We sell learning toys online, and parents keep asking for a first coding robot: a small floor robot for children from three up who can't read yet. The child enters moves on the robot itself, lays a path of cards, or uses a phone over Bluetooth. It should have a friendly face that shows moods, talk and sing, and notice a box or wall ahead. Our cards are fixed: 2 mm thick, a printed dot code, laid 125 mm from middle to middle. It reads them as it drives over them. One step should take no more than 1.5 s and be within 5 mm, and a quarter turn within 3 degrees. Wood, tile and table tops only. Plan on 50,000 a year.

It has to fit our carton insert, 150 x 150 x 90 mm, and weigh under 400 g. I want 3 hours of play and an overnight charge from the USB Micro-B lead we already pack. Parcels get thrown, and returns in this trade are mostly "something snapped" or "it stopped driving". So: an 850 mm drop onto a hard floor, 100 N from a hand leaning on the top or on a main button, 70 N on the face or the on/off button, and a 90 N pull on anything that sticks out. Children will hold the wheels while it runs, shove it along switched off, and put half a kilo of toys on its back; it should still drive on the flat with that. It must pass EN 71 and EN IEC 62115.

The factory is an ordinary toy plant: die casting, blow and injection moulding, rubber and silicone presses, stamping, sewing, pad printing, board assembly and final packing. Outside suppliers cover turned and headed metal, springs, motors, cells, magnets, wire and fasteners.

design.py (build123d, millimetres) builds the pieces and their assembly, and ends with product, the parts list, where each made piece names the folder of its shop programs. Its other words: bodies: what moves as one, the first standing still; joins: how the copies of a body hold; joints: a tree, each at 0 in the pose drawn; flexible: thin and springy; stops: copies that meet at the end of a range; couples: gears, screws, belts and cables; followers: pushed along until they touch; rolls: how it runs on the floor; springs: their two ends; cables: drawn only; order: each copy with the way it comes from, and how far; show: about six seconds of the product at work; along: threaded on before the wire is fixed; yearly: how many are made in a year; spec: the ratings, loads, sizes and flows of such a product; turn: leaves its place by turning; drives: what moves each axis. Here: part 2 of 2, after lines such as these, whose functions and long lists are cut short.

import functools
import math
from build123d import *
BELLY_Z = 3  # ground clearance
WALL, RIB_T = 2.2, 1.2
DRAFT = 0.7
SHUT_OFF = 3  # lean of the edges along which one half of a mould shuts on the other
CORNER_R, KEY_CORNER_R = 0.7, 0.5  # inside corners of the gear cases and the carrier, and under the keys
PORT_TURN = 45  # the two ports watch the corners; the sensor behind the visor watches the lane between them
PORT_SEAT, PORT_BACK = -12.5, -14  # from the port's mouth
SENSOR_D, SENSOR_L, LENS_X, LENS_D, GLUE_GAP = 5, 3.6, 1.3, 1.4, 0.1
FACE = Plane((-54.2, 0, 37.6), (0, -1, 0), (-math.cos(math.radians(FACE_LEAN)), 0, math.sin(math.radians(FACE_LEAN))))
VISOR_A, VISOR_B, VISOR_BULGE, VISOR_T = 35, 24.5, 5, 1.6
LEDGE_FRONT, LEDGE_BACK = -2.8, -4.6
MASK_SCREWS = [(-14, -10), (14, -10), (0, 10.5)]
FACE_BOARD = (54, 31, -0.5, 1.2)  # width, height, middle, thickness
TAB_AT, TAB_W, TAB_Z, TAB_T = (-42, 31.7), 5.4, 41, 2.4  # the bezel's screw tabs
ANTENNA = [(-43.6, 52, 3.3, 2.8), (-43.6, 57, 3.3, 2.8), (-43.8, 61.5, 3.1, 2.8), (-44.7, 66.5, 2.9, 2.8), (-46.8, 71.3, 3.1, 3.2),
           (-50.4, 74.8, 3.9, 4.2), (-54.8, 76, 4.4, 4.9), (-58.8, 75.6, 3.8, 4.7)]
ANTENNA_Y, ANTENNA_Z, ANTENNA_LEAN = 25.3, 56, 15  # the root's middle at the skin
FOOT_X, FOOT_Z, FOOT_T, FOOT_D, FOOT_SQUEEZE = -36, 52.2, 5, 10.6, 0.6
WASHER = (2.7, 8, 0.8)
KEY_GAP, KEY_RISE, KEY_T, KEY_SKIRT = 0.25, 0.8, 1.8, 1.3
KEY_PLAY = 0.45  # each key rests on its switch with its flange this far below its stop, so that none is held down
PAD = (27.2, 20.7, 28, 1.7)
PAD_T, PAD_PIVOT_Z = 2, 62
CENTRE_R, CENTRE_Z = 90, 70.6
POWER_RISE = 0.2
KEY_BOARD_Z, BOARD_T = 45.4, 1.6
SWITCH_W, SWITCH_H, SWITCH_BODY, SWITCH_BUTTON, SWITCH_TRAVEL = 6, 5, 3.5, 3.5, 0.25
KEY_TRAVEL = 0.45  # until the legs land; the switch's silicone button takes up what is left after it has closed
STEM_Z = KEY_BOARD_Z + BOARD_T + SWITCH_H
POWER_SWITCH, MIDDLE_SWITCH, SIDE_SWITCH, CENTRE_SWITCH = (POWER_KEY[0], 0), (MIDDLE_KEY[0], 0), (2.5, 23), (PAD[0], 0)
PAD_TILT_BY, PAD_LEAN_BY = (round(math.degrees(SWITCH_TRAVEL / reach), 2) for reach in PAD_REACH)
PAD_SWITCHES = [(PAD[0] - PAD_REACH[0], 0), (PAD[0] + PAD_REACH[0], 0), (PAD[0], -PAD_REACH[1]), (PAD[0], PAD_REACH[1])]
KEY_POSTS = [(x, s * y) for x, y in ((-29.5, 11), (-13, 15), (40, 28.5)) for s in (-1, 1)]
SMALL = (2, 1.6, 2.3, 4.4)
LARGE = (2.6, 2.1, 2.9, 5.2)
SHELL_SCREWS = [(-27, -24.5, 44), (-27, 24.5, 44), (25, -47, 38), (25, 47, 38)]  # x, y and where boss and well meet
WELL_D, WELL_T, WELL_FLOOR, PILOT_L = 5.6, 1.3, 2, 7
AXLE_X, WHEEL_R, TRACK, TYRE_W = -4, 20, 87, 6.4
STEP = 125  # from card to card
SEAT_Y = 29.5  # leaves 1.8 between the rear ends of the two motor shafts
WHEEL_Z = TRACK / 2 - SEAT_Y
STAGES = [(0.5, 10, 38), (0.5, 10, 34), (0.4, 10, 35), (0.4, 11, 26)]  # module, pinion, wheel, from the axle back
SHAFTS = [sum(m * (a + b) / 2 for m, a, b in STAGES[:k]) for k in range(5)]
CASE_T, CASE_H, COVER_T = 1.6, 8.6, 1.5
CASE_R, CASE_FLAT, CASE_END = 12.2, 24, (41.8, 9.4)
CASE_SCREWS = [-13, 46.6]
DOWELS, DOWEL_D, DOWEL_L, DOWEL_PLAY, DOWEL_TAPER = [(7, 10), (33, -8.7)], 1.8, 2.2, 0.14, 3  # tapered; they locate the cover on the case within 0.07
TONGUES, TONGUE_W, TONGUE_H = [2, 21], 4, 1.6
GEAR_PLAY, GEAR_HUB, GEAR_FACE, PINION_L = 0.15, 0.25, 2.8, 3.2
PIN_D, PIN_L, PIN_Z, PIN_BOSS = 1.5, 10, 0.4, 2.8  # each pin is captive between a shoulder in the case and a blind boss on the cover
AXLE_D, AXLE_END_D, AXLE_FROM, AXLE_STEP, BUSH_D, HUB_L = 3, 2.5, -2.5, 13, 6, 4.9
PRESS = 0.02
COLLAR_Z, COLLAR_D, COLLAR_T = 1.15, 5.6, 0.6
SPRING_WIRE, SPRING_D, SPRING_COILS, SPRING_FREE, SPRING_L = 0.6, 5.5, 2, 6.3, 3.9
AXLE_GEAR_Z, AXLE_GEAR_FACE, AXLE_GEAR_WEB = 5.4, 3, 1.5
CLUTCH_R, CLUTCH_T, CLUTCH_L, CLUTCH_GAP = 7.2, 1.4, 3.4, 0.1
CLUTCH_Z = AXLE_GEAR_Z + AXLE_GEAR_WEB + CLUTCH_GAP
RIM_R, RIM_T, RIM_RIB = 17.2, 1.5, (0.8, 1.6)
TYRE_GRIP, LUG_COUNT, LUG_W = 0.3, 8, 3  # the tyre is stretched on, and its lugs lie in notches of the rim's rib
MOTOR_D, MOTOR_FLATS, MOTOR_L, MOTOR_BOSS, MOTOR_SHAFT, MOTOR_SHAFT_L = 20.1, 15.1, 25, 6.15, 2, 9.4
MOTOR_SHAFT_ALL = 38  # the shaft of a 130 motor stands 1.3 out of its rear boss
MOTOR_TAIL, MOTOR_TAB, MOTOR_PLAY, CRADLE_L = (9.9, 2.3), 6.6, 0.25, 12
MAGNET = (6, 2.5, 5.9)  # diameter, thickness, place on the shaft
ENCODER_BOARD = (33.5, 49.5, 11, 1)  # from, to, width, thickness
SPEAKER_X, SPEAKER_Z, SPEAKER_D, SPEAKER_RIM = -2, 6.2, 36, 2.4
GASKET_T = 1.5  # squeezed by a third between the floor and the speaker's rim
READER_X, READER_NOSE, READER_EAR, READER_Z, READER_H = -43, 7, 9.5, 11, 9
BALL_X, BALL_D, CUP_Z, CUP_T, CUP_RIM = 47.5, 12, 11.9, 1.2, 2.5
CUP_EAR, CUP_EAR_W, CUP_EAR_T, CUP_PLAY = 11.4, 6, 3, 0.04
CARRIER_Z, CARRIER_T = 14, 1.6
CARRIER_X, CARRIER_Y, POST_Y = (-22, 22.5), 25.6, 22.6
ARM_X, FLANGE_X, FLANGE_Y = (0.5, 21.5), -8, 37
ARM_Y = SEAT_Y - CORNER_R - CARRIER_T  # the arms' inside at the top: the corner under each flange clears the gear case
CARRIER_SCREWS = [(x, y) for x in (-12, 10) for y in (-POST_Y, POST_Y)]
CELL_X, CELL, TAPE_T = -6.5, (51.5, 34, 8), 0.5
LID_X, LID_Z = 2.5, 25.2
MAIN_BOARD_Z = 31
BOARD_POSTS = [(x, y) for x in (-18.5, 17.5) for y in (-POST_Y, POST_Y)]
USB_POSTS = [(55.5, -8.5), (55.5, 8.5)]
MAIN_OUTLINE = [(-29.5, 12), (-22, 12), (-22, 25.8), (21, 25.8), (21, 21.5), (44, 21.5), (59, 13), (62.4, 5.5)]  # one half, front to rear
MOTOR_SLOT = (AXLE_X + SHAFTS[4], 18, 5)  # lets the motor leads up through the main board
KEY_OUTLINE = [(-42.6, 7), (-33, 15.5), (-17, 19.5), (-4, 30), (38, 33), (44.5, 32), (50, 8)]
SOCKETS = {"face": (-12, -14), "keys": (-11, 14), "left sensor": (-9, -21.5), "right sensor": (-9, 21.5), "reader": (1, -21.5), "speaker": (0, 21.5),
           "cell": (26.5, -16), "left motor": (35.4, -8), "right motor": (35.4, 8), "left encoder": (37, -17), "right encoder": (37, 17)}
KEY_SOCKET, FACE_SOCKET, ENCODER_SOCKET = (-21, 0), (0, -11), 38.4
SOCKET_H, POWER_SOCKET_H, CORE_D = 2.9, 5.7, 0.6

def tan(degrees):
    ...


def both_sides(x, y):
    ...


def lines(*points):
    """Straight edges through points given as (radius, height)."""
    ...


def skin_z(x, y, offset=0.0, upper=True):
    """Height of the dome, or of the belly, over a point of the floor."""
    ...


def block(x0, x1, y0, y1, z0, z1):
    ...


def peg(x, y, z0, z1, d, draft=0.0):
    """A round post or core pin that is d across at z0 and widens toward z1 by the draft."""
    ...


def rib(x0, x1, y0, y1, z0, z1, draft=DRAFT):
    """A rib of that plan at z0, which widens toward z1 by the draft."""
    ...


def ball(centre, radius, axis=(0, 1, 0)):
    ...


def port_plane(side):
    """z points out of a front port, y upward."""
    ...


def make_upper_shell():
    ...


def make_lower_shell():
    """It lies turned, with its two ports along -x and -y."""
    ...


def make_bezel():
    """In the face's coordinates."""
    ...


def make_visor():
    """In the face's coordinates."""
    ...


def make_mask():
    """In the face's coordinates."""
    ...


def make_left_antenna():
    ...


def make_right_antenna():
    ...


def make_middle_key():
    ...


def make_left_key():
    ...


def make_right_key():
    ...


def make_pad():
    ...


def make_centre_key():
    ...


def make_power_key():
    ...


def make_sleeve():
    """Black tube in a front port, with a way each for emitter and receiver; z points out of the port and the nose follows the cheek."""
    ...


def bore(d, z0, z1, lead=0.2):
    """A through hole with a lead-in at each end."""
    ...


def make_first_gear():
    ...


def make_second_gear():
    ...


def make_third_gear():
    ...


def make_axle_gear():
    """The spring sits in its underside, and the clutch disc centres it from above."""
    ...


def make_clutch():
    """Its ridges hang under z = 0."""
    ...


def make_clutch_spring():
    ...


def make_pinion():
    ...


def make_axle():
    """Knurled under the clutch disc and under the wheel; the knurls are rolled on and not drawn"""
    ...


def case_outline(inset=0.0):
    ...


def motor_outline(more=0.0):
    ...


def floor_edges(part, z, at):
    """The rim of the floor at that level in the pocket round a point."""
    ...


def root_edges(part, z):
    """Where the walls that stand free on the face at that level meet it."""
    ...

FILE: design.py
def make_gear_case():
    motor = Pos(SHAFTS[4], 0, 0)
    with BuildPart() as case:
        extrude(case_outline(), CASE_T, dir=(0, 0, 1))
        extrude(Pos(0, 0, CASE_T) * case_outline(), CASE_H - CASE_T, dir=(0, 0, 1), taper=DRAFT)
        extrude(Pos(0, 0, CASE_H) * case_outline(1.45), CASE_H - CASE_T, dir=(0, 0, -1), taper=DRAFT, mode=Mode.SUBTRACT)
        fillet(floor_edges(case, CASE_T, (0, 0)), CORNER_R)
        extrude(motor * motor_outline(1.65 + CORNER_R), CASE_T, dir=(0, 0, 1))
        extrude(motor * motor_outline(1.55), CRADLE_L, dir=(0, 0, -1), taper=0.6)
        extrude(motor * Pos(0, 0, -CRADLE_L) * motor_outline(0.17), CRADLE_L, dir=(0, 0, 1), taper=0.6, mode=Mode.SUBTRACT)
        fillet(floor_edges(case, 0, (SHAFTS[4], 0)), CORNER_R)
        fillet(root_edges(case, 0), CORNER_R)
        chamfer(case.faces().sort_by(Axis.Z)[0].inner_wires()[0].edges(), 0.4)
        with BuildSketch() as tongues:
            with Locations(*((u, 0) for u in TONGUES)):
                Rectangle(TONGUE_W, 2 * (CASE_R + TONGUE_H))
            chamfer(tongues.vertices(), 0.5)
        extrude(amount=CASE_T)
        add([peg(u, 0, CASE_H, CASE_T, SMALL[3], DRAFT) for u in CASE_SCREWS])
        add(peg(CASE_SCREWS[0], 0, 0, CASE_T, SMALL[3] + 0.3))
        add(peg(0, 0, AXLE_FROM, 0, BUSH_D))
        add([peg(u, 0, CASE_H, CASE_T, SMALL[1], -0.5) for u in CASE_SCREWS], mode=Mode.SUBTRACT)
        add([peg(u, v, CASE_H, CASE_T, 2 * DOWEL_D, DRAFT) for u, v in DOWELS])
        add([peg(u, v, CASE_H, CASE_T + 0.5, DOWEL_D + DOWEL_PLAY, -DOWEL_TAPER) for u, v in DOWELS], mode=Mode.SUBTRACT)
        add([peg(0, 0, COLLAR_Z - GEAR_PLAY, CASE_T, COLLAR_D + 0.4), bore(AXLE_D + 0.15, AXLE_FROM, COLLAR_Z - GEAR_PLAY, 0.3)], mode=Mode.SUBTRACT)
        add([peg(u, 0, PIN_Z, CASE_T, PIN_D + 0.04) for u in SHAFTS[1:4]], mode=Mode.SUBTRACT)
        add([peg(u, 0, 0, CASE_T, 1) for u in SHAFTS[1:4]], mode=Mode.SUBTRACT)
        add(peg(SHAFTS[4], 0, 0, CASE_T, MOTOR_BOSS + 0.15), mode=Mode.SUBTRACT)
    return case.part


def make_gear_cover():
    top, thrust, (x0, x1, wide, _) = CASE_H + COVER_T, CLUTCH_Z + CLUTCH_L + GEAR_PLAY, ENCODER_BOARD
    with BuildPart() as cover:
        with BuildSketch(Plane.XY.offset(CASE_H)):
            add(case_outline(0.1))
            with Locations((CASE_SCREWS[0], 0)):
                Circle(SMALL[3] / 2)
        extrude(amount=COVER_T)
        add([peg(0, 0, top, thrust + 1.2, BUSH_D + 2.8), peg(0, 0, top, AXLE_STEP, BUSH_D)])
        add([peg(u, v, CASE_H, CASE_H - DOWEL_L, DOWEL_D, -DOWEL_TAPER) for u, v in DOWELS])
        add([block(x0 + 1, x1 - 4, s * (wide / 2 + 0.15), s * (wide / 2 + 1.15), top, top + 1) for s in (-1, 1)])  # square up the encoder board
        add([peg(0, 0, CASE_H, thrust, BUSH_D + 0.4), bore(AXLE_D + 0.15, thrust, AXLE_STEP)], mode=Mode.SUBTRACT)
        for u in SHAFTS[1:4]:
            add(peg(u, 0, top, PIN_Z + PIN_L + 0.9, PIN_BOSS))
            add([peg(u, 0, CASE_H, PIN_Z + PIN_L + 0.1, PIN_D + 0.04), peg(u, 0, CASE_H + 0.3, CASE_H, PIN_D + 0.04, 45)], mode=Mode.SUBTRACT)
        add([peg(u, 0, CASE_H, top, SMALL[2]) for u in CASE_SCREWS], mode=Mode.SUBTRACT)
        add(peg(SHAFTS[4], 0, CASE_H, top, 9.2), mode=Mode.SUBTRACT)  # the Hall sensor looks through here
    return cover.part


def make_wheel():
    """Its middle plane is z = 0; the dished side, -z, takes the gear cover's bush."""
    half, (rib_h, rib_w), lean = TYRE_W / 2 - 0.1, RIM_RIB, 0.04
    hub, inner = -rib_w / 2, RIM_R - RIM_T
    with BuildPart() as wheel:
        with BuildSketch(Plane.XZ):
            with BuildLine():
                Polyline((0, hub), (inner - lean, -rib_w / 2), (inner, -half), (RIM_R - lean, -half), (RIM_R, -rib_w / 2), (RIM_R + rib_h, -rib_w / 2),
                         (RIM_R + rib_h, rib_w / 2), (RIM_R, rib_w / 2), (RIM_R - lean, half), (inner, half), (inner - lean, rib_w / 2), (2.9, rib_w / 2), (2.85, hub + HUB_L), (0, hub + HUB_L), close=True)
            make_face()
        revolve(axis=Axis.Z)
        with BuildSketch(Plane.XY.offset(rib_w / 2)):
            with PolarLocations((inner + 3) / 2, 6):
                Rectangle(inner - 2, 1.1)
        extrude(amount=half - rib_w / 2 - 0.4)
        add(bore(AXLE_END_D - PRESS, hub, hub + HUB_L, 0.3), mode=Mode.SUBTRACT)
        with BuildSketch():
            with PolarLocations(RIM_R + rib_h, LUG_COUNT, start_angle=180 / LUG_COUNT):
                Rectangle(2 * rib_h, LUG_W)
            with PolarLocations(-CASE_SCREWS[0], 6, start_angle=30):  # a driver reaches the gear cover's front screw through these
                Circle(2.1)
        extrude(amount=rib_w / 2, both=True, mode=Mode.SUBTRACT)
    return wheel.part


def make_tyre():
    """Its bore is drawn as moulded, before it is stretched over the rim."""
    inner = RIM_R - TYRE_GRIP
    with BuildPart() as tyre:
        with BuildSketch(Plane.XZ) as section:
            with Locations((inner, 0)):
                Rectangle(WHEEL_R - inner, TYRE_W, align=(Align.MIN, Align.CENTER))
                fillet(section.vertices().group_by(Axis.X)[-1], 1.8)
            with Locations((RIM_R - 0.04, 0)):
                Rectangle(2 * RIM_RIB[0], RIM_RIB[1] + 0.1, mode=Mode.SUBTRACT)
        revolve(axis=Axis.Z)
        with BuildSketch():
            with PolarLocations(RIM_R + 0.6, LUG_COUNT, start_angle=180 / LUG_COUNT):
                Rectangle(1.2, LUG_W - 0.2)
        extrude(amount=RIM_RIB[1], both=True)
    return tyre.part


def make_cup():
    """The ball's centre is the origin."""
    under, r = CUP_Z - BALL_D / 2, BALL_D / 2 + CUP_PLAY
    with BuildPart() as cup:
        add(peg(0, 0, CUP_RIM, under + 0.4, BALL_D + 2.4, DRAFT))
        extrude(cup.faces().sort_by(Axis.Z)[-1], CUP_T - 0.4, taper=75)  # clears the motors
        with BuildSketch(Plane.XY.offset(under)):
            SlotCenterToCenter(2 * CUP_EAR, CUP_EAR_W, rotation=90)
        extrude(amount=CUP_EAR_T)
        add([peg(x, y, under, under + CUP_EAR_T, SMALL[2]) for x, y in both_sides(0, CUP_EAR)], mode=Mode.SUBTRACT)
        add(Solid.revolve(Face(Wire([Edge.make_three_point_arc((-r, 0, 0), (-r * 0.6, 0, r * 0.8), (0, 0, r)), *lines((0, r), (0, 0), (r, 0))])), 360, Axis.Z), mode=Mode.SUBTRACT)
    return cup.part


def post_core(x, y, more=0.0):
    """Cores a tall post of the carrier from below, up to its pilot hole."""
    return peg(x, y, MAIN_BOARD_Z - PILOT_L, CARRIER_Z - 1, LARGE[0] + 2 * more, DRAFT)


def make_carrier():
    top, clamp_z, (length, wide, _) = CARRIER_Z + CARRIER_T, WHEEL_R + CASE_R, CELL
    pocket_x, rise = CELL_X + 0.75, clamp_z - CARRIER_Z
    foot_y, foot_l = ARM_Y - rise * tan(SHUT_OFF), ARM_X[1] - ARM_X[0] - 2 * rise * tan(1)
    posts = [(x, y, MAIN_BOARD_Z, LARGE) for x, y in BOARD_POSTS] + [(x, y, LID_Z, SMALL) for x, y in both_sides(LID_X, POST_Y)]
    with BuildPart() as carrier:
        with BuildSketch(Plane.XY.offset(CARRIER_Z)):
            with Locations((sum(CARRIER_X) / 2, 0)):
                RectangleRounded(CARRIER_X[1] - CARRIER_X[0], 2 * CARRIER_Y, 1.5)
            with Locations((pocket_x, 0)):
                RectangleRounded(length + 5.1 + 2 * CORNER_R, wide + 3.6 + 2 * CORNER_R, 2.2 + CORNER_R)
            with Locations((sum(ARM_X) / 2, 0)):
                Rectangle(foot_l - 0.2, 2 * foot_y + CARRIER_T)
        extrude(amount=CARRIER_T)
        with BuildSketch(Plane.XY.offset(top)):  # the cell's pocket
            with Locations((pocket_x, 0)):
                RectangleRounded(length + 4.9, wide + 3.4, 2.1)
                RectangleRounded(length + 2.5, wide + 1, 0.9, mode=Mode.SUBTRACT)
        extrude(amount=2.8, taper=DRAFT)
        with BuildSketch(Plane.XY.offset(CARRIER_Z)):  # presses on the speaker's rim
            with Locations((SPEAKER_X, 0)):
                Circle(SPEAKER_D / 2 - 0.2)
                Circle(SPEAKER_D / 2 - 1.7, mode=Mode.SUBTRACT)
        extrude(amount=SPEAKER_Z + 1.2 - CARRIER_Z, taper=DRAFT)
        for z in (top, CARRIER_Z):
            fillet([*root_edges(carrier, z), *floor_edges(carrier, z, (SPEAKER_X, 0))], CORNER_R)
        add(rib(SPEAKER_X - SPEAKER_D / 2 - 1, SPEAKER_X - 10, -3, 3, CARRIER_Z, 6, 1), mode=Mode.SUBTRACT)  # way out for its leads
        for s in (-1, 1):  # arms that hold the gear cases down
            with BuildSketch(Plane.XY.offset(CARRIER_Z)):
                with Locations((sum(ARM_X) / 2, s * (foot_y + CARRIER_T / 2))):
                    Rectangle(foot_l, CARRIER_T)
            with BuildSketch(Plane.XY.offset(clamp_z)):
                with Locations((sum(ARM_X) / 2, s * (ARM_Y + CARRIER_T / 2))):
                    Rectangle(ARM_X[1] - ARM_X[0], CARRIER_T)
            loft(ruled=True)
            add(block(FLANGE_X, ARM_X[1] + 0.1, s * ARM_Y, s * FLANGE_Y, clamp_z, clamp_z + CARRIER_T))
            corners = [(sum(ARM_X) / 2, s * foot_y, top), (sum(ARM_X) / 2, s * (ARM_Y + CARRIER_T), clamp_z)]
            fillet([min(carrier.edges(), key=lambda edge: math.dist(edge @ 0.5, at)) for at in corners], CORNER_R)
            add([block(AXLE_X + u - TONGUE_W / 2 - 0.1, AXLE_X + u + TONGUE_W / 2 + 0.1, s * (SEAT_Y - 0.1), s * (SEAT_Y + CASE_T + 0.1), clamp_z - CORNER_R, clamp_z + 2) for u in TONGUES], mode=Mode.SUBTRACT)
        add([peg(x, y, z, top, screw[3], DRAFT) for x, y, z, screw in posts])
        add([rib(x - RIB_T / 2, x + RIB_T / 2, y, math.copysign(ARM_Y + 0.2, y), MAIN_BOARD_Z - 1, top) for x, y in BOARD_POSTS if x > ARM_X[0]])  # tie the rear posts to the arms
        add([peg(x, y, z, z - PILOT_L, screw[1], -0.5) for x, y, z, screw in posts], mode=Mode.SUBTRACT)
        add([post_core(x, y) for x, y in BOARD_POSTS], mode=Mode.SUBTRACT)
        add([peg(x, y, CARRIER_Z, top, LARGE[2]) for x, y in CARRIER_SCREWS], mode=Mode.SUBTRACT)
    return carrier.part


def make_cell_cover():
    """Its underside is z = 0 and its screws lie on x = 0."""
    length, wide = 40, CELL[1] + 3.6
    with BuildPart() as lid:
        with BuildSketch():
            with Locations((CELL_X - LID_X, 0)):
                RectangleRounded(length, wide, 1)
            SlotCenterToCenter(2 * POST_Y, SMALL[3] + 0.8, rotation=90)
            with Locations(*both_sides(0, POST_Y)):
                Circle(SMALL[2] / 2, mode=Mode.SUBTRACT)
        extrude(amount=CARRIER_T)
        with BuildSketch():  # skirts beside the cell
            with Locations(*both_sides(CELL_X - LID_X, wide / 2 - 0.7)):
                Rectangle(length - 2, 1.2)
        extrude(amount=-2.8, taper=DRAFT)
    return lid.part


def whole(half):
    return [(x, -y) for x, y in half] + half[::-1]


def make_main_board():
    with BuildPart() as board:
        with BuildSketch() as outline:
            Polygon(*whole(MAIN_OUTLINE), align=None)
            fillet(outline.vertices(), 1)
            with Locations((MOTOR_SLOT[0], 0)):
                SlotOverall(*MOTOR_SLOT[1:], mode=Mode.SUBTRACT)
            with Locations(*BOARD_POSTS, *USB_POSTS):
                Circle(LARGE[2] / 2, mode=Mode.SUBTRACT)
        extrude(amount=BOARD_T)
    return board.part


def make_key_board():
    with BuildPart() as board:
        with BuildSketch() as outline:
            Polygon(*whole(KEY_OUTLINE), align=None)
            fillet(outline.vertices(), 2)
            with Locations(*KEY_POSTS):
                Circle(LARGE[2] / 2, mode=Mode.SUBTRACT)
        extrude(amount=BOARD_T)
    return board.part


def make_face_board():
    wide, high, middle, thick = FACE_BOARD
    with BuildPart() as board:
        with BuildSketch():
            with Locations((0, middle)):
                RectangleRounded(wide, high, 3)
            with Locations(*MASK_SCREWS):
                Circle(SMALL[2] / 2, mode=Mode.SUBTRACT)
        extrude(amount=thick)
    return board.part


def make_encoder_board():
    x0, x1, wide, thick = ENCODER_BOARD
    with BuildPart() as board:
        with BuildSketch():
            with Locations(((x0 + x1) / 2, 0)):
                RectangleRounded(x1 - x0, wide, 1.5)
            with Locations((CASE_SCREWS[1], 0)):
                Circle(SMALL[2] / 2, mode=Mode.SUBTRACT)
        extrude(amount=thick)
    return board.part


# Bought parts

def tapping_screw(d, length):
    head, high = round(1.9 * d, 1), 0.83 * d
    with BuildPart() as screw:
        with BuildSketch(Plane.XZ):
            with BuildLine():
                Polyline((0, -length), (0.1 * d, -length), (d / 2, 0.8 * d - length), (d / 2, 0), (head / 2, 0), (head / 2, 0.55 * high), (0.34 * head, high), (0, high), close=True)
            make_face()
        revolve(axis=Axis.Z)
        with Locations((0, 0, high)):
            Box(d, 0.2 * d, high, mode=Mode.SUBTRACT)
            Box(0.2 * d, d, high, mode=Mode.SUBTRACT)
    return screw.part


def make_washer():
    with BuildPart() as washer:
        with BuildSketch():
            Circle(WASHER[1] / 2)
            Circle(WASHER[0] / 2, mode=Mode.SUBTRACT)
        extrude(amount=WASHER[2])
    return washer.part


def make_pin():
    with BuildPart() as pin:
        add(peg(0, 0, 0, PIN_L, PIN_D))
        chamfer(pin.edges().filter_by(GeomType.CIRCLE), 0.15)
    return pin.part


def make_ball():
    with BuildPart() as part:
        Sphere(BALL_D / 2)
    return part.part


def make_motor():
    cap_l = 5
    with BuildPart() as motor:
        extrude(motor_outline(), MOTOR_L - cap_l, dir=(0, 0, -1))
        fillet(motor.faces().sort_by(Axis.Z)[-1].edges(), 0.9)
        extrude(Pos(0, 0, cap_l - MOTOR_L) * motor_outline(-0.5), cap_l, dir=(0, 0, -1))  # plastic end cap
        add([peg(0, 0, 0, 1.7, MOTOR_BOSS), peg(0, 0, -MOTOR_L, -MOTOR_L - MOTOR_TAIL[1], MOTOR_TAIL[0])])
        add(peg(0, 0, MOTOR_SHAFT_L - MOTOR_SHAFT_ALL, 2, MOTOR_SHAFT + 0.04), mode=Mode.SUBTRACT)
        add([block(s * MOTOR_TAB - 0.2, s * MOTOR_TAB + 0.2, -1, 1, -MOTOR_L - 2.2, -MOTOR_L) for s in (-1, 1)])
    return motor.part


def make_motor_shaft():
    """Its knurl is not drawn"""
    with BuildPart() as shaft:
        add(peg(0, 0, MOTOR_SHAFT_L - MOTOR_SHAFT_ALL, MOTOR_SHAFT_L, MOTOR_SHAFT))
        chamfer(shaft.edges().group_by(Axis.Z)[-1], 0.2)
    return shaft.part


def make_magnet():
    with BuildPart() as magnet:
        add(peg(0, 0, 0, MAGNET[1], MAGNET[0]))
        add(peg(0, 0, 0, MAGNET[1], MOTOR_SHAFT + 0.04), mode=Mode.SUBTRACT)
    return magnet.part


def make_switch():
    side, body = SWITCH_W / 2, SWITCH_BODY
    leg = [(side - 0.3, 1), (side - 0.3, 1.3), (side + 0.7, 1.3), (side + 0.7, 0.3), (side + 1.5, 0.3), (side + 1.5, 0), (side + 0.4, 0), (side + 0.4, 1)]
    with BuildPart() as switch:
        add(block(-side, side, -side, side, 0, body))
        add(peg(0, 0, body - 0.9 - KEY_TRAVEL, body, SWITCH_BUTTON + 0.1), mode=Mode.SUBTRACT)
        for y in (-2.25, 2.25):
            with BuildSketch(Plane.XZ.offset(y)):
                with BuildLine():
                    Polyline(*leg, close=True)
                make_face()
                mirror(about=Plane.YZ)
            extrude(amount=0.35, both=True)
    return switch.part


def make_switch_button():
    with BuildPart() as button:
        add(peg(0, 0, SWITCH_BODY - 0.8, SWITCH_H, SWITCH_BUTTON))
        chamfer(button.faces().sort_by(Axis.Z)[-1].edges(), 0.15)
    return button.part


def make_cell():
    length, wide, thick = CELL
    with BuildPart() as cell:
        add(block(-length / 2, length / 2 - 4.5, -wide / 2, wide / 2, 0, thick))
        fillet(cell.edges().filter_by(Axis.X), 0.3 * thick)
        add(block(length / 2 - 4.5, length / 2, 0.75 - wide / 2, wide / 2 - 0.75, thick / 2 - 1.8, thick / 2 + 1.8))  # its protection board, under tape
    return cell.part


def make_tape():
    with BuildPart() as tape:
        add(block(-20, 16, -12, 12, 0, TAPE_T))
    return tape.part


def make_speaker():
    """The rim's front is z = 0 and the sound goes to +z."""
    r, a = SPEAKER_D / 2, SPEAKER_D / 2 - SPEAKER_RIM - 0.8
    with BuildPart() as speaker:
        with BuildSketch(Plane.XZ):
            with BuildLine():
                Polyline((0, -3), (14.5, -3), (a, -0.7), (r - SPEAKER_RIM, -0.7), (r - SPEAKER_RIM, 0), (r, 0), (r, -1.2), (a + 0.5, -1.2), (14.9, -3.5), (8, -3.5), (8, -5.5), (0, -5.5), close=True)
            make_face()
        revolve(axis=Axis.Z)
        with PolarLocations(11.25, 6, start_angle=30):
            Cylinder(1.5, 8, mode=Mode.SUBTRACT)
        add(block(-14, -8.4, -3, 3, -4.1, -3.5))  # terminals
    return speaker.part


def make_gasket():
    """At its free thickness."""
    with BuildPart() as gasket:
        with BuildSketch():
            Circle(SPEAKER_D / 2)
            Circle(SPEAKER_D / 2 - SPEAKER_RIM + 0.1, mode=Mode.SUBTRACT)
        extrude(amount=GASKET_T)
    return gasket.part


def make_speaker_cone():
    a = SPEAKER_D / 2 - SPEAKER_RIM - 0.02
    front = [(a, -0.45), (a - 0.8, -0.45), (a - 2, -0.2), (a - 3.3, -0.45), (5.8, -2.15), (3, -1.1), (0, -0.7)]
    with BuildPart() as cone:
        with BuildSketch(Plane.XZ):
            with BuildLine():
                Polyline(*front, *[(r, z - 0.25) for r, z in front[::-1]], close=True)
            make_face()
        revolve(axis=Axis.Z)
    return cone.part


def make_reader():
    """The underside of its ears is z = 0."""
    with BuildPart() as reader:
        add(block(-5.5, 5.5, -5.5, 5.5, -3.5, READER_H))
        add(peg(0, 0, -3.5, 3.9 - READER_Z, READER_NOSE))
        add(peg(0, 0, 3.9 - READER_Z, -5, READER_NOSE - 2), mode=Mode.SUBTRACT)
        with BuildSketch():
            SlotCenterToCenter(2 * READER_EAR, 5, rotation=90)
            with Locations(*both_sides(0, READER_EAR)):
                Circle(SMALL[2] / 2, mode=Mode.SUBTRACT)
        extrude(amount=COVER_T)
    return reader.part


def make_sensor():
    with BuildPart() as sensor:
        add(peg(0, 0, 0, SENSOR_L, SENSOR_D))
        add([ball((s * LENS_X, 0, SENSOR_L), LENS_D / 2) for s in (-1, 1)])  # emitter and receiver
    return sensor.part


def drive_place(side):
    return Plane((AXLE_X, side * SEAT_Y, WHEEL_R), (1, 0, 0), (0, side, 0)).location


SIDES = {"left": -1, "right": 1}
DRIVES = [drive_place(side) for side in SIDES.values()]
PORTS = [port_plane(side).offset(PORT_SEAT).location for side in SIDES.values()]
SWITCHES = {"power": POWER_SWITCH, "middle": MIDDLE_SWITCH, "left": both_sides(*SIDE_SWITCH)[0], "right": SIDE_SWITCH, "centre": CENTRE_SWITCH,
            **dict(zip(("forward", "back", "turn left", "turn right"), PAD_SWITCHES))}
CELL_Z = CARRIER_Z + CARRIER_T + TAPE_T
UP, DOWN, OUT = [0, 0, 1], [0, 0, -1], list(FACE.z_dir)
IN = [-v for v in OUT]


def copies(name, *numbers):
    return [f"{name}-{k}" for k in numbers]


def put(names, way, travel):
    return {"put": [names] if isinstance(names, str) else names, "from": way, "travel": travel}


def press(joint, by):
    return [{"move": {joint: to}, "seconds": 0.15} for to in (by, 0)]


def drive_steps(k, side):
    out, back = [0, side, 0], [0, -side, 0]
    return [{"group": f"motor {k}", "steps": [{"put": [f"Motor-{k}", f"Motor shaft-{k}"]}, put(f"Pinion-{k}", out, 12)]},
            {"group": f"axle {k}", "steps": [{"put": [f"Axle-{k}"]}, *(put(f"{name}-{k}", out, 20) for name in ("Clutch spring", "Axle gear", "Clutch"))]},
            {"group": f"wheel {k}", "steps": [{"put": [f"Wheel-{k}"]}, put(f"Tyre-{k}", out, 10)]},
            {"group": f"drive {k}", "steps": [
                {"put": [f"Gear case-{k}"]}, put(copies("Gear pin", 3 * k - 2, 3 * k - 1, 3 * k), out, 14), put(f"@motor {k}", back, 26),
                put([f"First gear-{k}", f"Third gear-{k}"], out, 12), put(f"Magnet-{k}", out, 8), put(f"Second gear-{k}", out, 12), put(f"@axle {k}", out, 16),
                put(f"Gear cover-{k}", out, 12), put(f"Encoder board-{k}", out, 10), put(copies("Screw 2x8", 2 * k - 1, 2 * k), out, 12), put(f"@wheel {k}", out, 12)]}]


def drive_joints(name, side):
    parts = ("wheel", "third gear", "second gear", "first gear", "rotor")
    return [{"name": f"{name} {part}", "type": "hinge", "on": "body", "moves": f"{name} {part}", "at": [AXLE_X + u, side * (SEAT_Y + 5), WHEEL_R], "axis": [0, -1, 0]} for part, u in zip(parts, SHAFTS)]


def drive_couples(name, k):
    chain = [("wheel", "Axle gear"), ("third gear", "Third gear"), ("second gear", "Second gear"), ("first gear", "First gear"), ("rotor", "Pinion")]
    return [{"follows": f"{name} {b[0]}", "drive": f"{name} {a[0]}", "ratio": -large / small, "between": [f"{b[1]}-{k}", f"{a[1]}-{k}"]} for a, b, (_, small, large) in zip(chain, chain[1:], STAGES)]

def lead(d, colour, *through):
    """A wire through points, each given as (x, y, z, direction)."""
    return {"d": d, "finish": f"{colour} pvc", "through": [["body", list(p[:3]), list(p[3])] for p in through]}


def harness(name, cores, row, start, *through):
    """Thin wires that leave a terminal side by side along row, run on as a bundle, and go down into the plug of that name."""
    plug, wires = Vector(*SOCKETS[name], MAIN_BOARD_Z + BOARD_T + SOCKET_H), []
    for k, colour in enumerate(("red", "black", "yellow", "white", "green", "blue", "black")[:cores]):
        step, turn, reach = k - (cores - 1) / 2, 2 * math.pi * k / cores, CORE_D / 2 / math.sin(math.pi / cores)
        bundle = [(*Plane(tuple(at), z_dir=tuple(way)).from_local_coords((reach * math.cos(turn), reach * math.sin(turn))), way) for *at, way in through]
        wires.append(lead(CORE_D, colour, (*(Vector(start[:3]) + Vector(row) * step), start[3]), *bundle, (*(plug + Vector(step, 0, 0)), DOWN)))
    return wires


def leads():
    motor_x, plug_z, out = AXLE_X + SHAFTS[4], MAIN_BOARD_Z + BOARD_T + POWER_SOCKET_H, []
    for name, s in SIDES.items():
        x, y = SOCKETS[f"{name} motor"]
        for end, colour in ((-1, "red"), (1, "black")):
            out.append(lead(0.9, colour, (motor_x + end * MOTOR_TAB, s * 2.1, WHEEL_R + 1, UP), (motor_x + end * 5, s * 1.2, 33, UP), (x + end * 2, s * 4.6, 43.4, (0, s, 0)), (x + end, y, plug_z, DOWN)))
        x, port = AXLE_X + ENCODER_SOCKET, port_plane(s)
        out += harness(f"{name} encoder", 3, UP, (x, s * (SEAT_Y + CASE_H + COVER_T + ENCODER_BOARD[3] + SOCKET_H), WHEEL_R, (0, s, 0)),
                       (x, s * 47, 25, (0, s * 0.2, 1)), (x, s * 40, 37, (0, -s, 0.6)), (x + 2, s * 22, 40.5, (0, -s, 0)))
        out += harness(f"{name} sensor", 4, port.x_dir * 0.8, (*port.from_local_coords((0, 0, PORT_SEAT)), -port.z_dir), (*port.from_local_coords((0, 5.5, PORT_BACK - 3.6)), UP),
                       (-33, s * 31, 32, (0.3, s * 0.2, 1)), (-22, s * 31.5, 40, (1, -s * 0.3, 0.1)), (-14, s * 25, 40, (1, -s * 0.9, 0)))
    for k, colour in ((-1, "red"), (0, "black"), (1, "white")):
        x, y = SOCKETS["cell"]
        out.append(lead(1.1, colour, (CELL_X + CELL[0] / 2 - 1.5, k * 1.5 - 6, CELL_Z + CELL[2] / 2 + 1.8, (0.3, -0.3, 1)), (22, -15, 27.4 - k * 1.2, (0.2, -1, 0)),
                        (24.2 + k * 1.2, -24, 33, UP), (x + 2 * k, -20.5, 43.4, (0, 1, 0)), (x + 2 * k, y, plug_z, DOWN)))
    out += harness("speaker", 2, (0, 2, 0), (SPEAKER_X - 11.5, 0, SPEAKER_Z + 4.4, (-1, 0, 0)), (-24, 0, 10.7, (-1, 0, 0)), (-34, 13, 11, (-0.6, 1, 0.2)), (-38, 16.5, 22, UP),
                   (-28, 16.5, 38, (1, 0, 0.6)), (-16, 18, 41.6, (1, 0, 0)), (-4, 20, 40.4, (1, 0.3, -0.2)))
    out += harness("reader", 4, (0, 1, 0), (READER_X, -2, READER_Z + READER_H, UP), (-38, -13, 32, (0.6, -0.6, 1)), (-18, -17.5, 41.6, (1, 0, 0)), (-4.5, -20, 40.4, (1, -0.3, -0.2)))
    # The face's and the keys' leads are 160 long, so that the dome lies upturned before the base while they are plugged in; they fold between the boards
    fore, aft, left, right = (-1, 0, 0), (1, 0, 0), (0, -1, 0), (0, 1, 0)
    low, high = MAIN_BOARD_Z + 8.4, KEY_BOARD_Z - 3.2
    out += harness("face", 6, FACE.x_dir, (*FACE.from_local_coords((*FACE_SOCKET, LEDGE_BACK - FACE_BOARD[3] - SOCKET_H)), IN), (-40, 3, 29, (0.5, 0.4, 1)), (-30, 8, low, aft),
                   (19, 8, low, aft), (26, 1, low, left), (19, -6, low, fore), (-20, -6, low, fore), (-25, -10, low + 0.5, left), (-18, -13.5, low + 1.5, aft))
    out += harness("keys", 7, right, (KEY_SOCKET[0] + 2.6, KEY_SOCKET[1], KEY_BOARD_Z - SOCKET_H / 2, aft), (-9, -6.5, high, (1, -0.5, 0)), (19, -10, high, aft), (24, -6, high, right), (19, -2, high, fore),
                   (-5, -1, high, fore), (-9, 2.5, high, right), (-5, 6, high, aft), (19, 6, high, aft), (23, 9.5, high, right), (19, 13, high, fore), (-5, 14, high - 1, fore))
    return out


KEYS = {"power": "Power key-1", "middle": "Middle key-1", "left": "Left key-1", "right": "Right key-1", "centre": "Centre key-1"}
WHITE, BLUE, BLACK, GREY = "#f6f6f8 plastic", "#3fa4ee plastic", "black plastic", "#d8d8d2 plastic"
MOTOR = "small brushed DC motor 130, 6 V, 12500 rpm, knurled shaft, suppression capacitor in its end cap"
SWITCH = "tactile switch 6 x 6 x 5, surface mount, silicone button, 1.6 N"
POUCH = "lithium polymer pouch cell 803450, 3.7 V, 1500 mAh, with protection board and thermistor, three leads"
SPEAKER = "small loudspeaker 36 x 5.5, 8 ohm, 1 W"


def made(name, material, finish):
    return {name: {"folder": name.lower().replace(" ", "_"), "material": material, "finish": finish}}


product = {
    "name": "Coding robot",
    "yearly": 50000,
    "pieces": {
        **made("Upper shell", "ABS", WHITE), **made("Lower shell", "ABS", WHITE), **made("Bezel", "ABS", BLUE), **made("Visor", "PC", "#30323a clear"), **made("Mask", "ABS", BLACK),
        **made("Left antenna", "silicone", WHITE), **made("Right antenna", "silicone", WHITE),
        **made("Power key", "PC", BLUE), **made("Centre key", "PC", BLUE), **made("Middle key", "ABS", BLUE), **made("Left key", "ABS", BLUE), **made("Right key", "ABS", BLUE), **made("Pad", "ABS", BLUE),
        **made("Sleeve", "ABS", BLACK), **made("Carrier", "ABS", GREY), **made("Cell cover", "ABS", GREY), **made("Cup", "acetal (POM)", WHITE),
        **made("Gear case", "acetal (POM)", BLACK), **made("Gear cover", "acetal (POM)", BLACK), **made("Pinion", "acetal (POM)", WHITE), **made("First gear", "PA6", "#e8dfc0 plastic"),
        **made("Second gear", "acetal (POM)", WHITE), **made("Third gear", "PA6-GF30", BLACK), **made("Axle gear", "PA6-GF30", BLACK),
        **made("Clutch", "acetal (POM)", WHITE), **made("Clutch spring", "spring steel", "steel"),
        **made("Axle", "cold-heading steel C10C", "steel"), **made("Wheel", "ABS", WHITE), **made("Tyre", "rubber NR", "#5a5a60 rubber"),
        **made("Main board", "FR4", "green"), **made("Key board", "FR4", "green"), **made("Face board", "FR4", "black"), **made("Encoder board", "FR4", "green"),
        "Motor": {"bought": MOTOR, "material": "steel", "finish": "zinc steel", "grams": 16},
        "Motor shaft": {"bought": MOTOR, "material": "steel", "finish": "steel", "grams": 0.93},
        "Magnet": {"bought": "ring magnet 6 x 2 x 2.5, magnetised across, neodymium", "material": "neodymium", "finish": "nickel", "grams": 0.47},
        "Switch": {"bought": SWITCH, "material": "pa6", "finish": BLACK, "grams": 0.25},
        "Switch button": {"bought": SWITCH, "material": "pom", "finish": "grey plastic", "grams": 0.034},
        "Cell": {"bought": POUCH, "material": "foil pouch, lithium polymer", "finish": "silver foil", "grams": 28},
        "Tape": {"bought": "double-sided foam tape 36 x 24 x 0.5", "material": "foam", "finish": "white", "grams": 0.1},
        "Speaker": {"bought": SPEAKER, "material": "zinc steel", "finish": "zinc steel", "grams": 8.7},
        "Speaker cone": {"bought": SPEAKER, "material": "polyester film", "finish": "black", "grams": 0.26, "flexible": True},
        "Gasket": {"bought": "EVA foam gasket for a 36 mm loudspeaker, 1.5 thick", "material": "foam", "finish": "black", "grams": 0.05},
        "Card reader": {"bought": "optical dot-code reader module with infrared lighting, 3.3 V 20 mA, leads", "material": "ABS", "finish": BLACK, "grams": 3},
        "Sensor": {"bought": "reflective infrared sensor pair, 5 mm, 3.3 V 20 mA, leads", "material": "epoxy", "finish": BLACK, "grams": 0.3},
        "Ball": {"bought": "BALL 12"},
        "Gear pin": {"bought": "ISO2338 1.5x10"},
        "Washer": {"bought": "large washer DIN 9021, 2.7 x 8 x 0.8", "material": "steel", "finish": "zinc steel", "grams": 0.28},
        "Screw 2x6": {"bought": "TAPPING 2x6"},
        "Screw 2x8": {"bought": "TAPPING 2x8"},
        "Screw 2.6x8": {"bought": "TAPPING 2.6x8"},
    },
    "bodies": {
        "body": ["Lower shell-1"],
        **{f"{name} {part}": [f"{piece}-{k}" for piece in pieces] for k, name in enumerate(SIDES, 1) for part, pieces in (
            ("wheel", ("Axle", "Clutch spring", "Axle gear", "Clutch", "Wheel", "Tyre")), ("third gear", ("Third gear",)), ("second gear", ("Second gear",)), ("first gear", ("First gear",)),
            ("rotor", ("Motor shaft", "Pinion", "Magnet")))},
        "caster": ["Ball-1"],
        "pad": ["Pad-1"],
        **{f"{name} key": [copy] for name, copy in KEYS.items()},
        **{f"{name} switch": [f"Switch button-{k}"] for k, name in enumerate(SWITCHES, 1)},
    },
    "joins": [
        *([f"{a}-{k}", f"{b}-{k}", how] for k in (1, 2) for a, b, how in (
            ("Pinion", "Motor shaft", "press"), ("Magnet", "Motor shaft", "glue"), ("Clutch", "Axle", "press"), ("Wheel", "Axle", "press"), ("Tyre", "Wheel", "press"), ("Sensor", "Sleeve", "glue"))),
        *([f"Sleeve-{k}", "Lower shell-1", "glue"] for k in (1, 2)),
        *([f"Switch-{k}", "Key board-1", "solder"] for k in range(1, len(SWITCHES) + 1)),
        ["Visor-1", "Bezel-1", "snap"], ["Tape-1", "Carrier-1", "glue"], ["Cell-1", "Tape-1", "glue"],
    ],
    "joints": [
        *(joint for name, side in SIDES.items() for joint in drive_joints(name, side)),
        {"name": "caster", "type": "ball", "on": "body", "moves": "caster", "at": [BALL_X, 0, BALL_D / 2], "axis": UP},
        {"name": "pad", "type": "ball", "on": "body", "moves": "pad", "at": [PAD[0], 0, PAD_PIVOT_Z], "axis": UP, "range": {"tilt": [-PAD_TILT_BY, PAD_TILT_BY], "lean": [-PAD_LEAN_BY, PAD_LEAN_BY], "turn": [-0.4, 0.4]}},
        *({"name": f"{name} key", "type": "slide", "on": "body", "moves": f"{name} key", "at": [*SWITCHES[name], STEM_Z], "axis": DOWN, "range": [-KEY_PLAY, KEY_TRAVEL]} for name in KEYS),
        *({"name": f"{name} switch", "type": "slide", "on": "body", "moves": f"{name} switch", "at": [*at, STEM_Z], "axis": DOWN, "range": [0, KEY_TRAVEL]} for name, at in SWITCHES.items()),
    ],
    "stops": [{"joint": f"{name} key", "at": KEY_TRAVEL, "between": [copy, "Key board-1"]} for name, copy in KEYS.items()],
    "springs": [{"copy": f"Clutch spring-{k}", **{end: [f"{name} wheel", [AXLE_X, side * (SEAT_Y + COLLAR_Z + COLLAR_T + z), WHEEL_R]] for end, z in (("from", 0), ("to", SPRING_L))}}
                for k, (name, side) in enumerate(SIDES.items(), 1)],
    "followers": [{"joint": f"{name} switch", "between": [f"Switch button-{k}", KEYS.get(name, "Pad-1")], "toward": -1} for k, name in enumerate(SWITCHES, 1)],
    "couples": [couple for k, name in enumerate(SIDES, 1) for couple in drive_couples(name, k)],
    # At 3.7 V the motor gives 0.43 mN m at 6200 rpm and 2.2 mN m at a standstill; four stages of 107:1 pass two thirds of it.
    "drives": [{"joint": f"{name} wheel", "by": [f"Motor-{k}", f"Motor shaft-{k}"], "rated": 0.03, "peak": 0.15, "speed": 350, "brake": False} for k, name in enumerate(SIDES, 1)],
    "rolls": {"along": [-1, 0, 0], "wheels": [["left wheel", "Tyre-1"], ["right wheel", "Tyre-2"], ["caster.tilt", "Ball-1"]]},
    # Rails: VBUS, 5 V 0.5 A from the USB socket, where a TVS array guards it and the data lines, feeds the charger, which gives 0.28 A and watches the cell's thermistor.
    # VBAT, 3.7 V from the protected cell through a resettable fuse of 2 A, feeds the motor bridge, the amplifier and two regulators of 3.3 V 0.6 A:
    # one for the processor, memory, shake sensor and keys, and one, off during sleep, for the face, encoders, reader and corner sensors.
    # Motors (0.62 A at a standstill): one AT8833 dual bridge, limited to 0.74 A a side, red and black leads. Encoders: Hall latches on processor inputs, three cores each.
    # Speaker: PAM8302, two cores. Card reader: processor pins, four cores.
    # Corner sensors: each emitter on a processor pin through 100 ohms, each receiver across 10 kilohms on an analogue input, four cores each.
    # Face: two 74HC595 with a MOSFET for each row and for the forward emitter, whose receiver goes to an analogue input, six cores.
    # Keys: PCF8574 on I2C, the power key on a wake-up pin and the lamps on an output, seven cores with a second ground, so that this lead and the face's cannot be swapped.
    # There is no brake and no stop button: on the left key, the power key or a wheel that gives no pulses, the bridge shorts the motors until they stand.
    # Idle or asleep, it leaves them open, so that a child can push the robot along.
    "cables": leads(),
    "order": [
        *(step for k, side in enumerate(SIDES.values(), 1) for step in drive_steps(k, side)),
        *({"group": f"sensor {k}", "steps": [{"put": [f"Sleeve-{k}"]}, put(f"Sensor-{k}", list(-port_plane(side).z_dir), 8)]} for k, side in enumerate(SIDES.values(), 1)),
        {"group": "face", "steps": [
            {"put": ["Bezel-1"]}, put("Mask-1", OUT, 10), put("Face board-1", IN, 20), put(copies("Screw 2x6", 1, 2, 3), IN, 8), put("Visor-1", OUT, 12)]},
        {"group": "keys", "steps": [{"put": ["Key board-1"]}, *(put([f"Switch-{k}", f"Switch button-{k}"], UP, 8) for k in range(1, len(SWITCHES) + 1))]},
        {"group": "pad", "steps": [{"put": ["Pad-1"]}, put("Centre key-1", DOWN, 25)]},
        {"group": "dome", "steps": [
            {"put": ["Upper shell-1"]}, {"put": ["Left antenna-1", "Right antenna-1"], "path": [[0, 0, -FOOT_T - 0.2], [-32, 0, 0]]},
            put(copies("Washer", 1, 2), DOWN, 35), put(copies("Screw 2x6", 4, 5), DOWN, 35), put("@face", OUT, 35), put(copies("Screw 2x8", 5, 6), DOWN, 25),
            put(["Power key-1", "Middle key-1", "Left key-1", "Right key-1"], DOWN, 50), put("@pad", DOWN, 50), put("@keys", DOWN, 42), put(copies("Screw 2.6x8", *range(1, 7)), DOWN, 30)]},
        {"put": ["Lower shell-1"]},
        *(put(f"@sensor {k}", list(port_plane(side).z_dir), 20) for k, side in enumerate(SIDES.values(), 1)),
        put("Ball-1", UP, 45), put("Cup-1", UP, 40), put("Card reader-1", UP, 42), put(copies("Screw 2x6", 6, 7) + copies("Screw 2x8", 9, 10), UP, 40),
        put("Gasket-1", UP, 40), put(["Speaker-1", "Speaker cone-1"], UP, 40),
        put("@drive 1", UP, 46), put("@drive 2", UP, 46), put("Carrier-1", UP, 40), put(copies("Screw 2.6x8", 7, 8, 9, 10), UP, 40),
        put("Tape-1", UP, 30), put("Cell-1", UP, 30), put("Cell cover-1", UP, 25), put(copies("Screw 2x8", 7, 8), UP, 28),
        put("Main board-1", UP, 16), put(copies("Screw 2.6x8", *range(11, 17)), UP, 22),
        put("@dome", UP, 40), put(copies("Screw 2.6x8", 17, 18, 19, 20), DOWN, 52),
    ],
    "show": [
        *press("power key", KEY_TRAVEL), {"light": True, "seconds": 0.3}, *press("pad.lean", PAD_LEAN_BY), *press("left key", KEY_TRAVEL),
        *press("pad.tilt", -PAD_TILT_BY), *press("pad.tilt", -PAD_TILT_BY), *press("pad.tilt", PAD_TILT_BY), *press("centre key", KEY_TRAVEL),
        *({"move": {"roll": steps * STEP}, "seconds": 1.4} for steps in (1, 2, 1)),
    ],
    "spec": {"size": [125, 135, 80], "grams": 330, "volts": 3.7, "run_hours": 3,
             "loads": [{"on": "Upper shell-1", "newtons": 100, "way": DOWN, "at": [-14, 12, 71]}, {"on": "Visor-1", "newtons": 70, "way": IN, "at": list(FACE.from_local_coords((0, 0, VISOR_BULGE)))},
                       {"on": "Centre key-1", "newtons": 100, "way": DOWN, "at": [*CENTRE_SWITCH, CENTRE_Z]},
                       {"on": "Middle key-1", "newtons": 100, "way": DOWN, "at": [*MIDDLE_SWITCH, skin_z(*MIDDLE_SWITCH, KEY_RISE)]},
                       {"on": "Power key-1", "newtons": 70, "way": DOWN, "at": [*POWER_SWITCH, skin_z(*POWER_SWITCH, POWER_RISE)]},
                       {"on": "Left antenna-1", "newtons": 90, "way": UP, "at": [ANTENNA[2][0], -ANTENNA_Y - 1.5, ANTENNA[2][1]]}]},
}

if __name__ == "__main__":
    short, medium, large = tapping_screw(SMALL[0], 6), tapping_screw(SMALL[0], 8), tapping_screw(LARGE[0], 8)
    motor, motor_shaft, pinion, magnet, case, cover, pin = make_motor(), make_motor_shaft(), make_pinion(), make_magnet(), make_gear_case(), make_gear_cover(), make_pin()
    first, second, third, axle_gear, axle = make_first_gear(), make_second_gear(), make_third_gear(), make_axle_gear(), make_axle()
    wheel, tyre, encoder_board, sleeve, sensor, switch, button = make_wheel(), make_tyre(), make_encoder_board(), make_sleeve(), make_sensor(), make_switch(), make_switch_button()
    washer, clutch, spring = make_washer(), make_clutch(), make_clutch_spring()
    face, flip, outside = FACE.location, Rot(180, 0, 0), CASE_H + COVER_T
    on_floor, on_cover = CASE_T + GEAR_PLAY, CASE_H - GEAR_PLAY
    switch_places = [Pos(x, y, KEY_BOARD_Z + BOARD_T) * Rot(0, 0, 90) for x, y in SWITCHES.values()]
    assembly = Compound(children=[
        Rot(0, 0, -PORT_TURN) * make_lower_shell(),  # Lower shell-1
        Location() * make_upper_shell(),  # Upper shell-1
        face * make_bezel(),  # Bezel-1
        face * make_visor(),  # Visor-1
        face * make_mask(),  # Mask-1
        face * Pos(0, 0, LEDGE_BACK - FACE_BOARD[3]) * make_face_board(),  # Face board-1
        Location() * make_left_antenna(),  # Left antenna-1
        Location() * make_right_antenna(),  # Right antenna-1
        Location() * make_power_key(),  # Power key-1
        Location() * make_middle_key(),  # Middle key-1
        Location() * make_left_key(),  # Left key-1
        Location() * make_right_key(),  # Right key-1
        Location() * make_pad(),  # Pad-1
        Location() * make_centre_key(),  # Centre key-1
        Pos(0, 0, KEY_BOARD_Z) * make_key_board(),  # Key board-1
        *[place * switch for place in switch_places],  # Switch
        *[place * button for place in switch_places],  # Switch button
        *[place * sleeve for place in PORTS],  # Sleeve
        *[place * sensor for place in PORTS],  # Sensor
        Pos(BALL_X, 0, BALL_D / 2) * make_ball(),  # Ball-1
        Pos(BALL_X, 0, BALL_D / 2) * make_cup(),  # Cup-1
        Pos(READER_X, 0, READER_Z) * make_reader(),  # Card reader-1
        Pos(SPEAKER_X, 0, SPEAKER_Z) * flip * make_speaker(),  # Speaker-1
        Pos(SPEAKER_X, 0, SPEAKER_Z) * flip * make_speaker_cone(),  # Speaker cone-1
        Pos(SPEAKER_X, 0, BELLY_Z + WALL) * make_gasket(),  # Gasket-1
        Location() * make_carrier(),  # Carrier-1
        Pos(CELL_X, 0, CELL_Z - TAPE_T) * make_tape(),  # Tape-1
        Pos(CELL_X, 0, CELL_Z) * make_cell(),  # Cell-1
        Pos(LID_X, 0, LID_Z) * make_cell_cover(),  # Cell cover-1
        Pos(0, 0, MAIN_BOARD_Z) * make_main_board(),  # Main board-1
        *[drive * case for drive in DRIVES],  # Gear case
        *[drive * cover for drive in DRIVES],  # Gear cover
        *[drive * Pos(u, 0, PIN_Z) * pin for drive in DRIVES for u in SHAFTS[1:4]],  # Gear pin
        *[drive * Pos(SHAFTS[4], 0, 0) * motor for drive in DRIVES],  # Motor
        *[drive * Pos(SHAFTS[4], 0, 0) * motor_shaft for drive in DRIVES],  # Motor shaft
        *[drive * Pos(SHAFTS[4], 0, on_floor + 0.2) * pinion for drive in DRIVES],  # Pinion
        *[drive * Pos(SHAFTS[4], 0, MAGNET[2]) * magnet for drive in DRIVES],  # Magnet
        *[drive * Pos(SHAFTS[3], 0, on_floor) * first for drive in DRIVES],  # First gear
        *[drive * Pos(SHAFTS[2], 0, on_cover) * flip * second for drive in DRIVES],  # Second gear
        *[drive * Pos(SHAFTS[1], 0, on_floor) * third for drive in DRIVES],  # Third gear
        *[drive * Pos(0, 0, AXLE_GEAR_Z) * axle_gear for drive in DRIVES],  # Axle gear
        *[drive * Pos(0, 0, CLUTCH_Z) * clutch for drive in DRIVES],  # Clutch
        *[drive * Pos(0, 0, COLLAR_Z + COLLAR_T) * spring for drive in DRIVES],  # Clutch spring
        *[drive * axle for drive in DRIVES],  # Axle
        *[drive * Pos(0, 0, WHEEL_Z) * wheel for drive in DRIVES],  # Wheel
        *[drive * Pos(0, 0, WHEEL_Z) * tyre for drive in DRIVES],  # Tyre
        *[drive * Pos(0, 0, outside) * encoder_board for drive in DRIVES],  # Encoder board
        *[Pos(x, y, FOOT_Z + FOOT_SQUEEZE) * flip * washer for x, y in both_sides(FOOT_X, ANTENNA_Y)],  # Washer
        *[face * Pos(x, y, LEDGE_BACK - FACE_BOARD[3]) * flip * short for x, y in MASK_SCREWS],  # Screw 2x6
        *[Pos(x, y, FOOT_Z + FOOT_SQUEEZE - WASHER[2]) * flip * short for x, y in both_sides(FOOT_X, ANTENNA_Y)],  # Screw 2x6
        *[Pos(x, y, READER_Z + COVER_T) * short for x, y in both_sides(READER_X, READER_EAR)],  # Screw 2x6
        *[drive * Pos(u, 0, outside + t) * medium for drive in DRIVES for u, t in zip(CASE_SCREWS, (0, ENCODER_BOARD[3]))],  # Screw 2x8
        *[Pos(x, y, TAB_Z) * flip * medium for x, y in both_sides(*TAB_AT)],  # Screw 2x8
        *[Pos(x, y, LID_Z + CARRIER_T) * medium for x, y in both_sides(LID_X, POST_Y)],  # Screw 2x8
        *[Pos(x, y, CUP_Z + CUP_EAR_T) * medium for x, y in both_sides(BALL_X, CUP_EAR)],  # Screw 2x8
        *[Pos(x, y, KEY_BOARD_Z) * flip * large for x, y in KEY_POSTS],  # Screw 2.6x8
        *[Pos(x, y, CARRIER_Z + CARRIER_T) * large for x, y in CARRIER_SCREWS],  # Screw 2.6x8
        *[Pos(x, y, MAIN_BOARD_Z + BOARD_T) * large for x, y in BOARD_POSTS + USB_POSTS],  # Screw 2.6x8
        *[Pos(x, y, z - WELL_FLOOR) * flip * large for x, y, z in SHELL_SCREWS],  # Screw 2.6x8
    ])
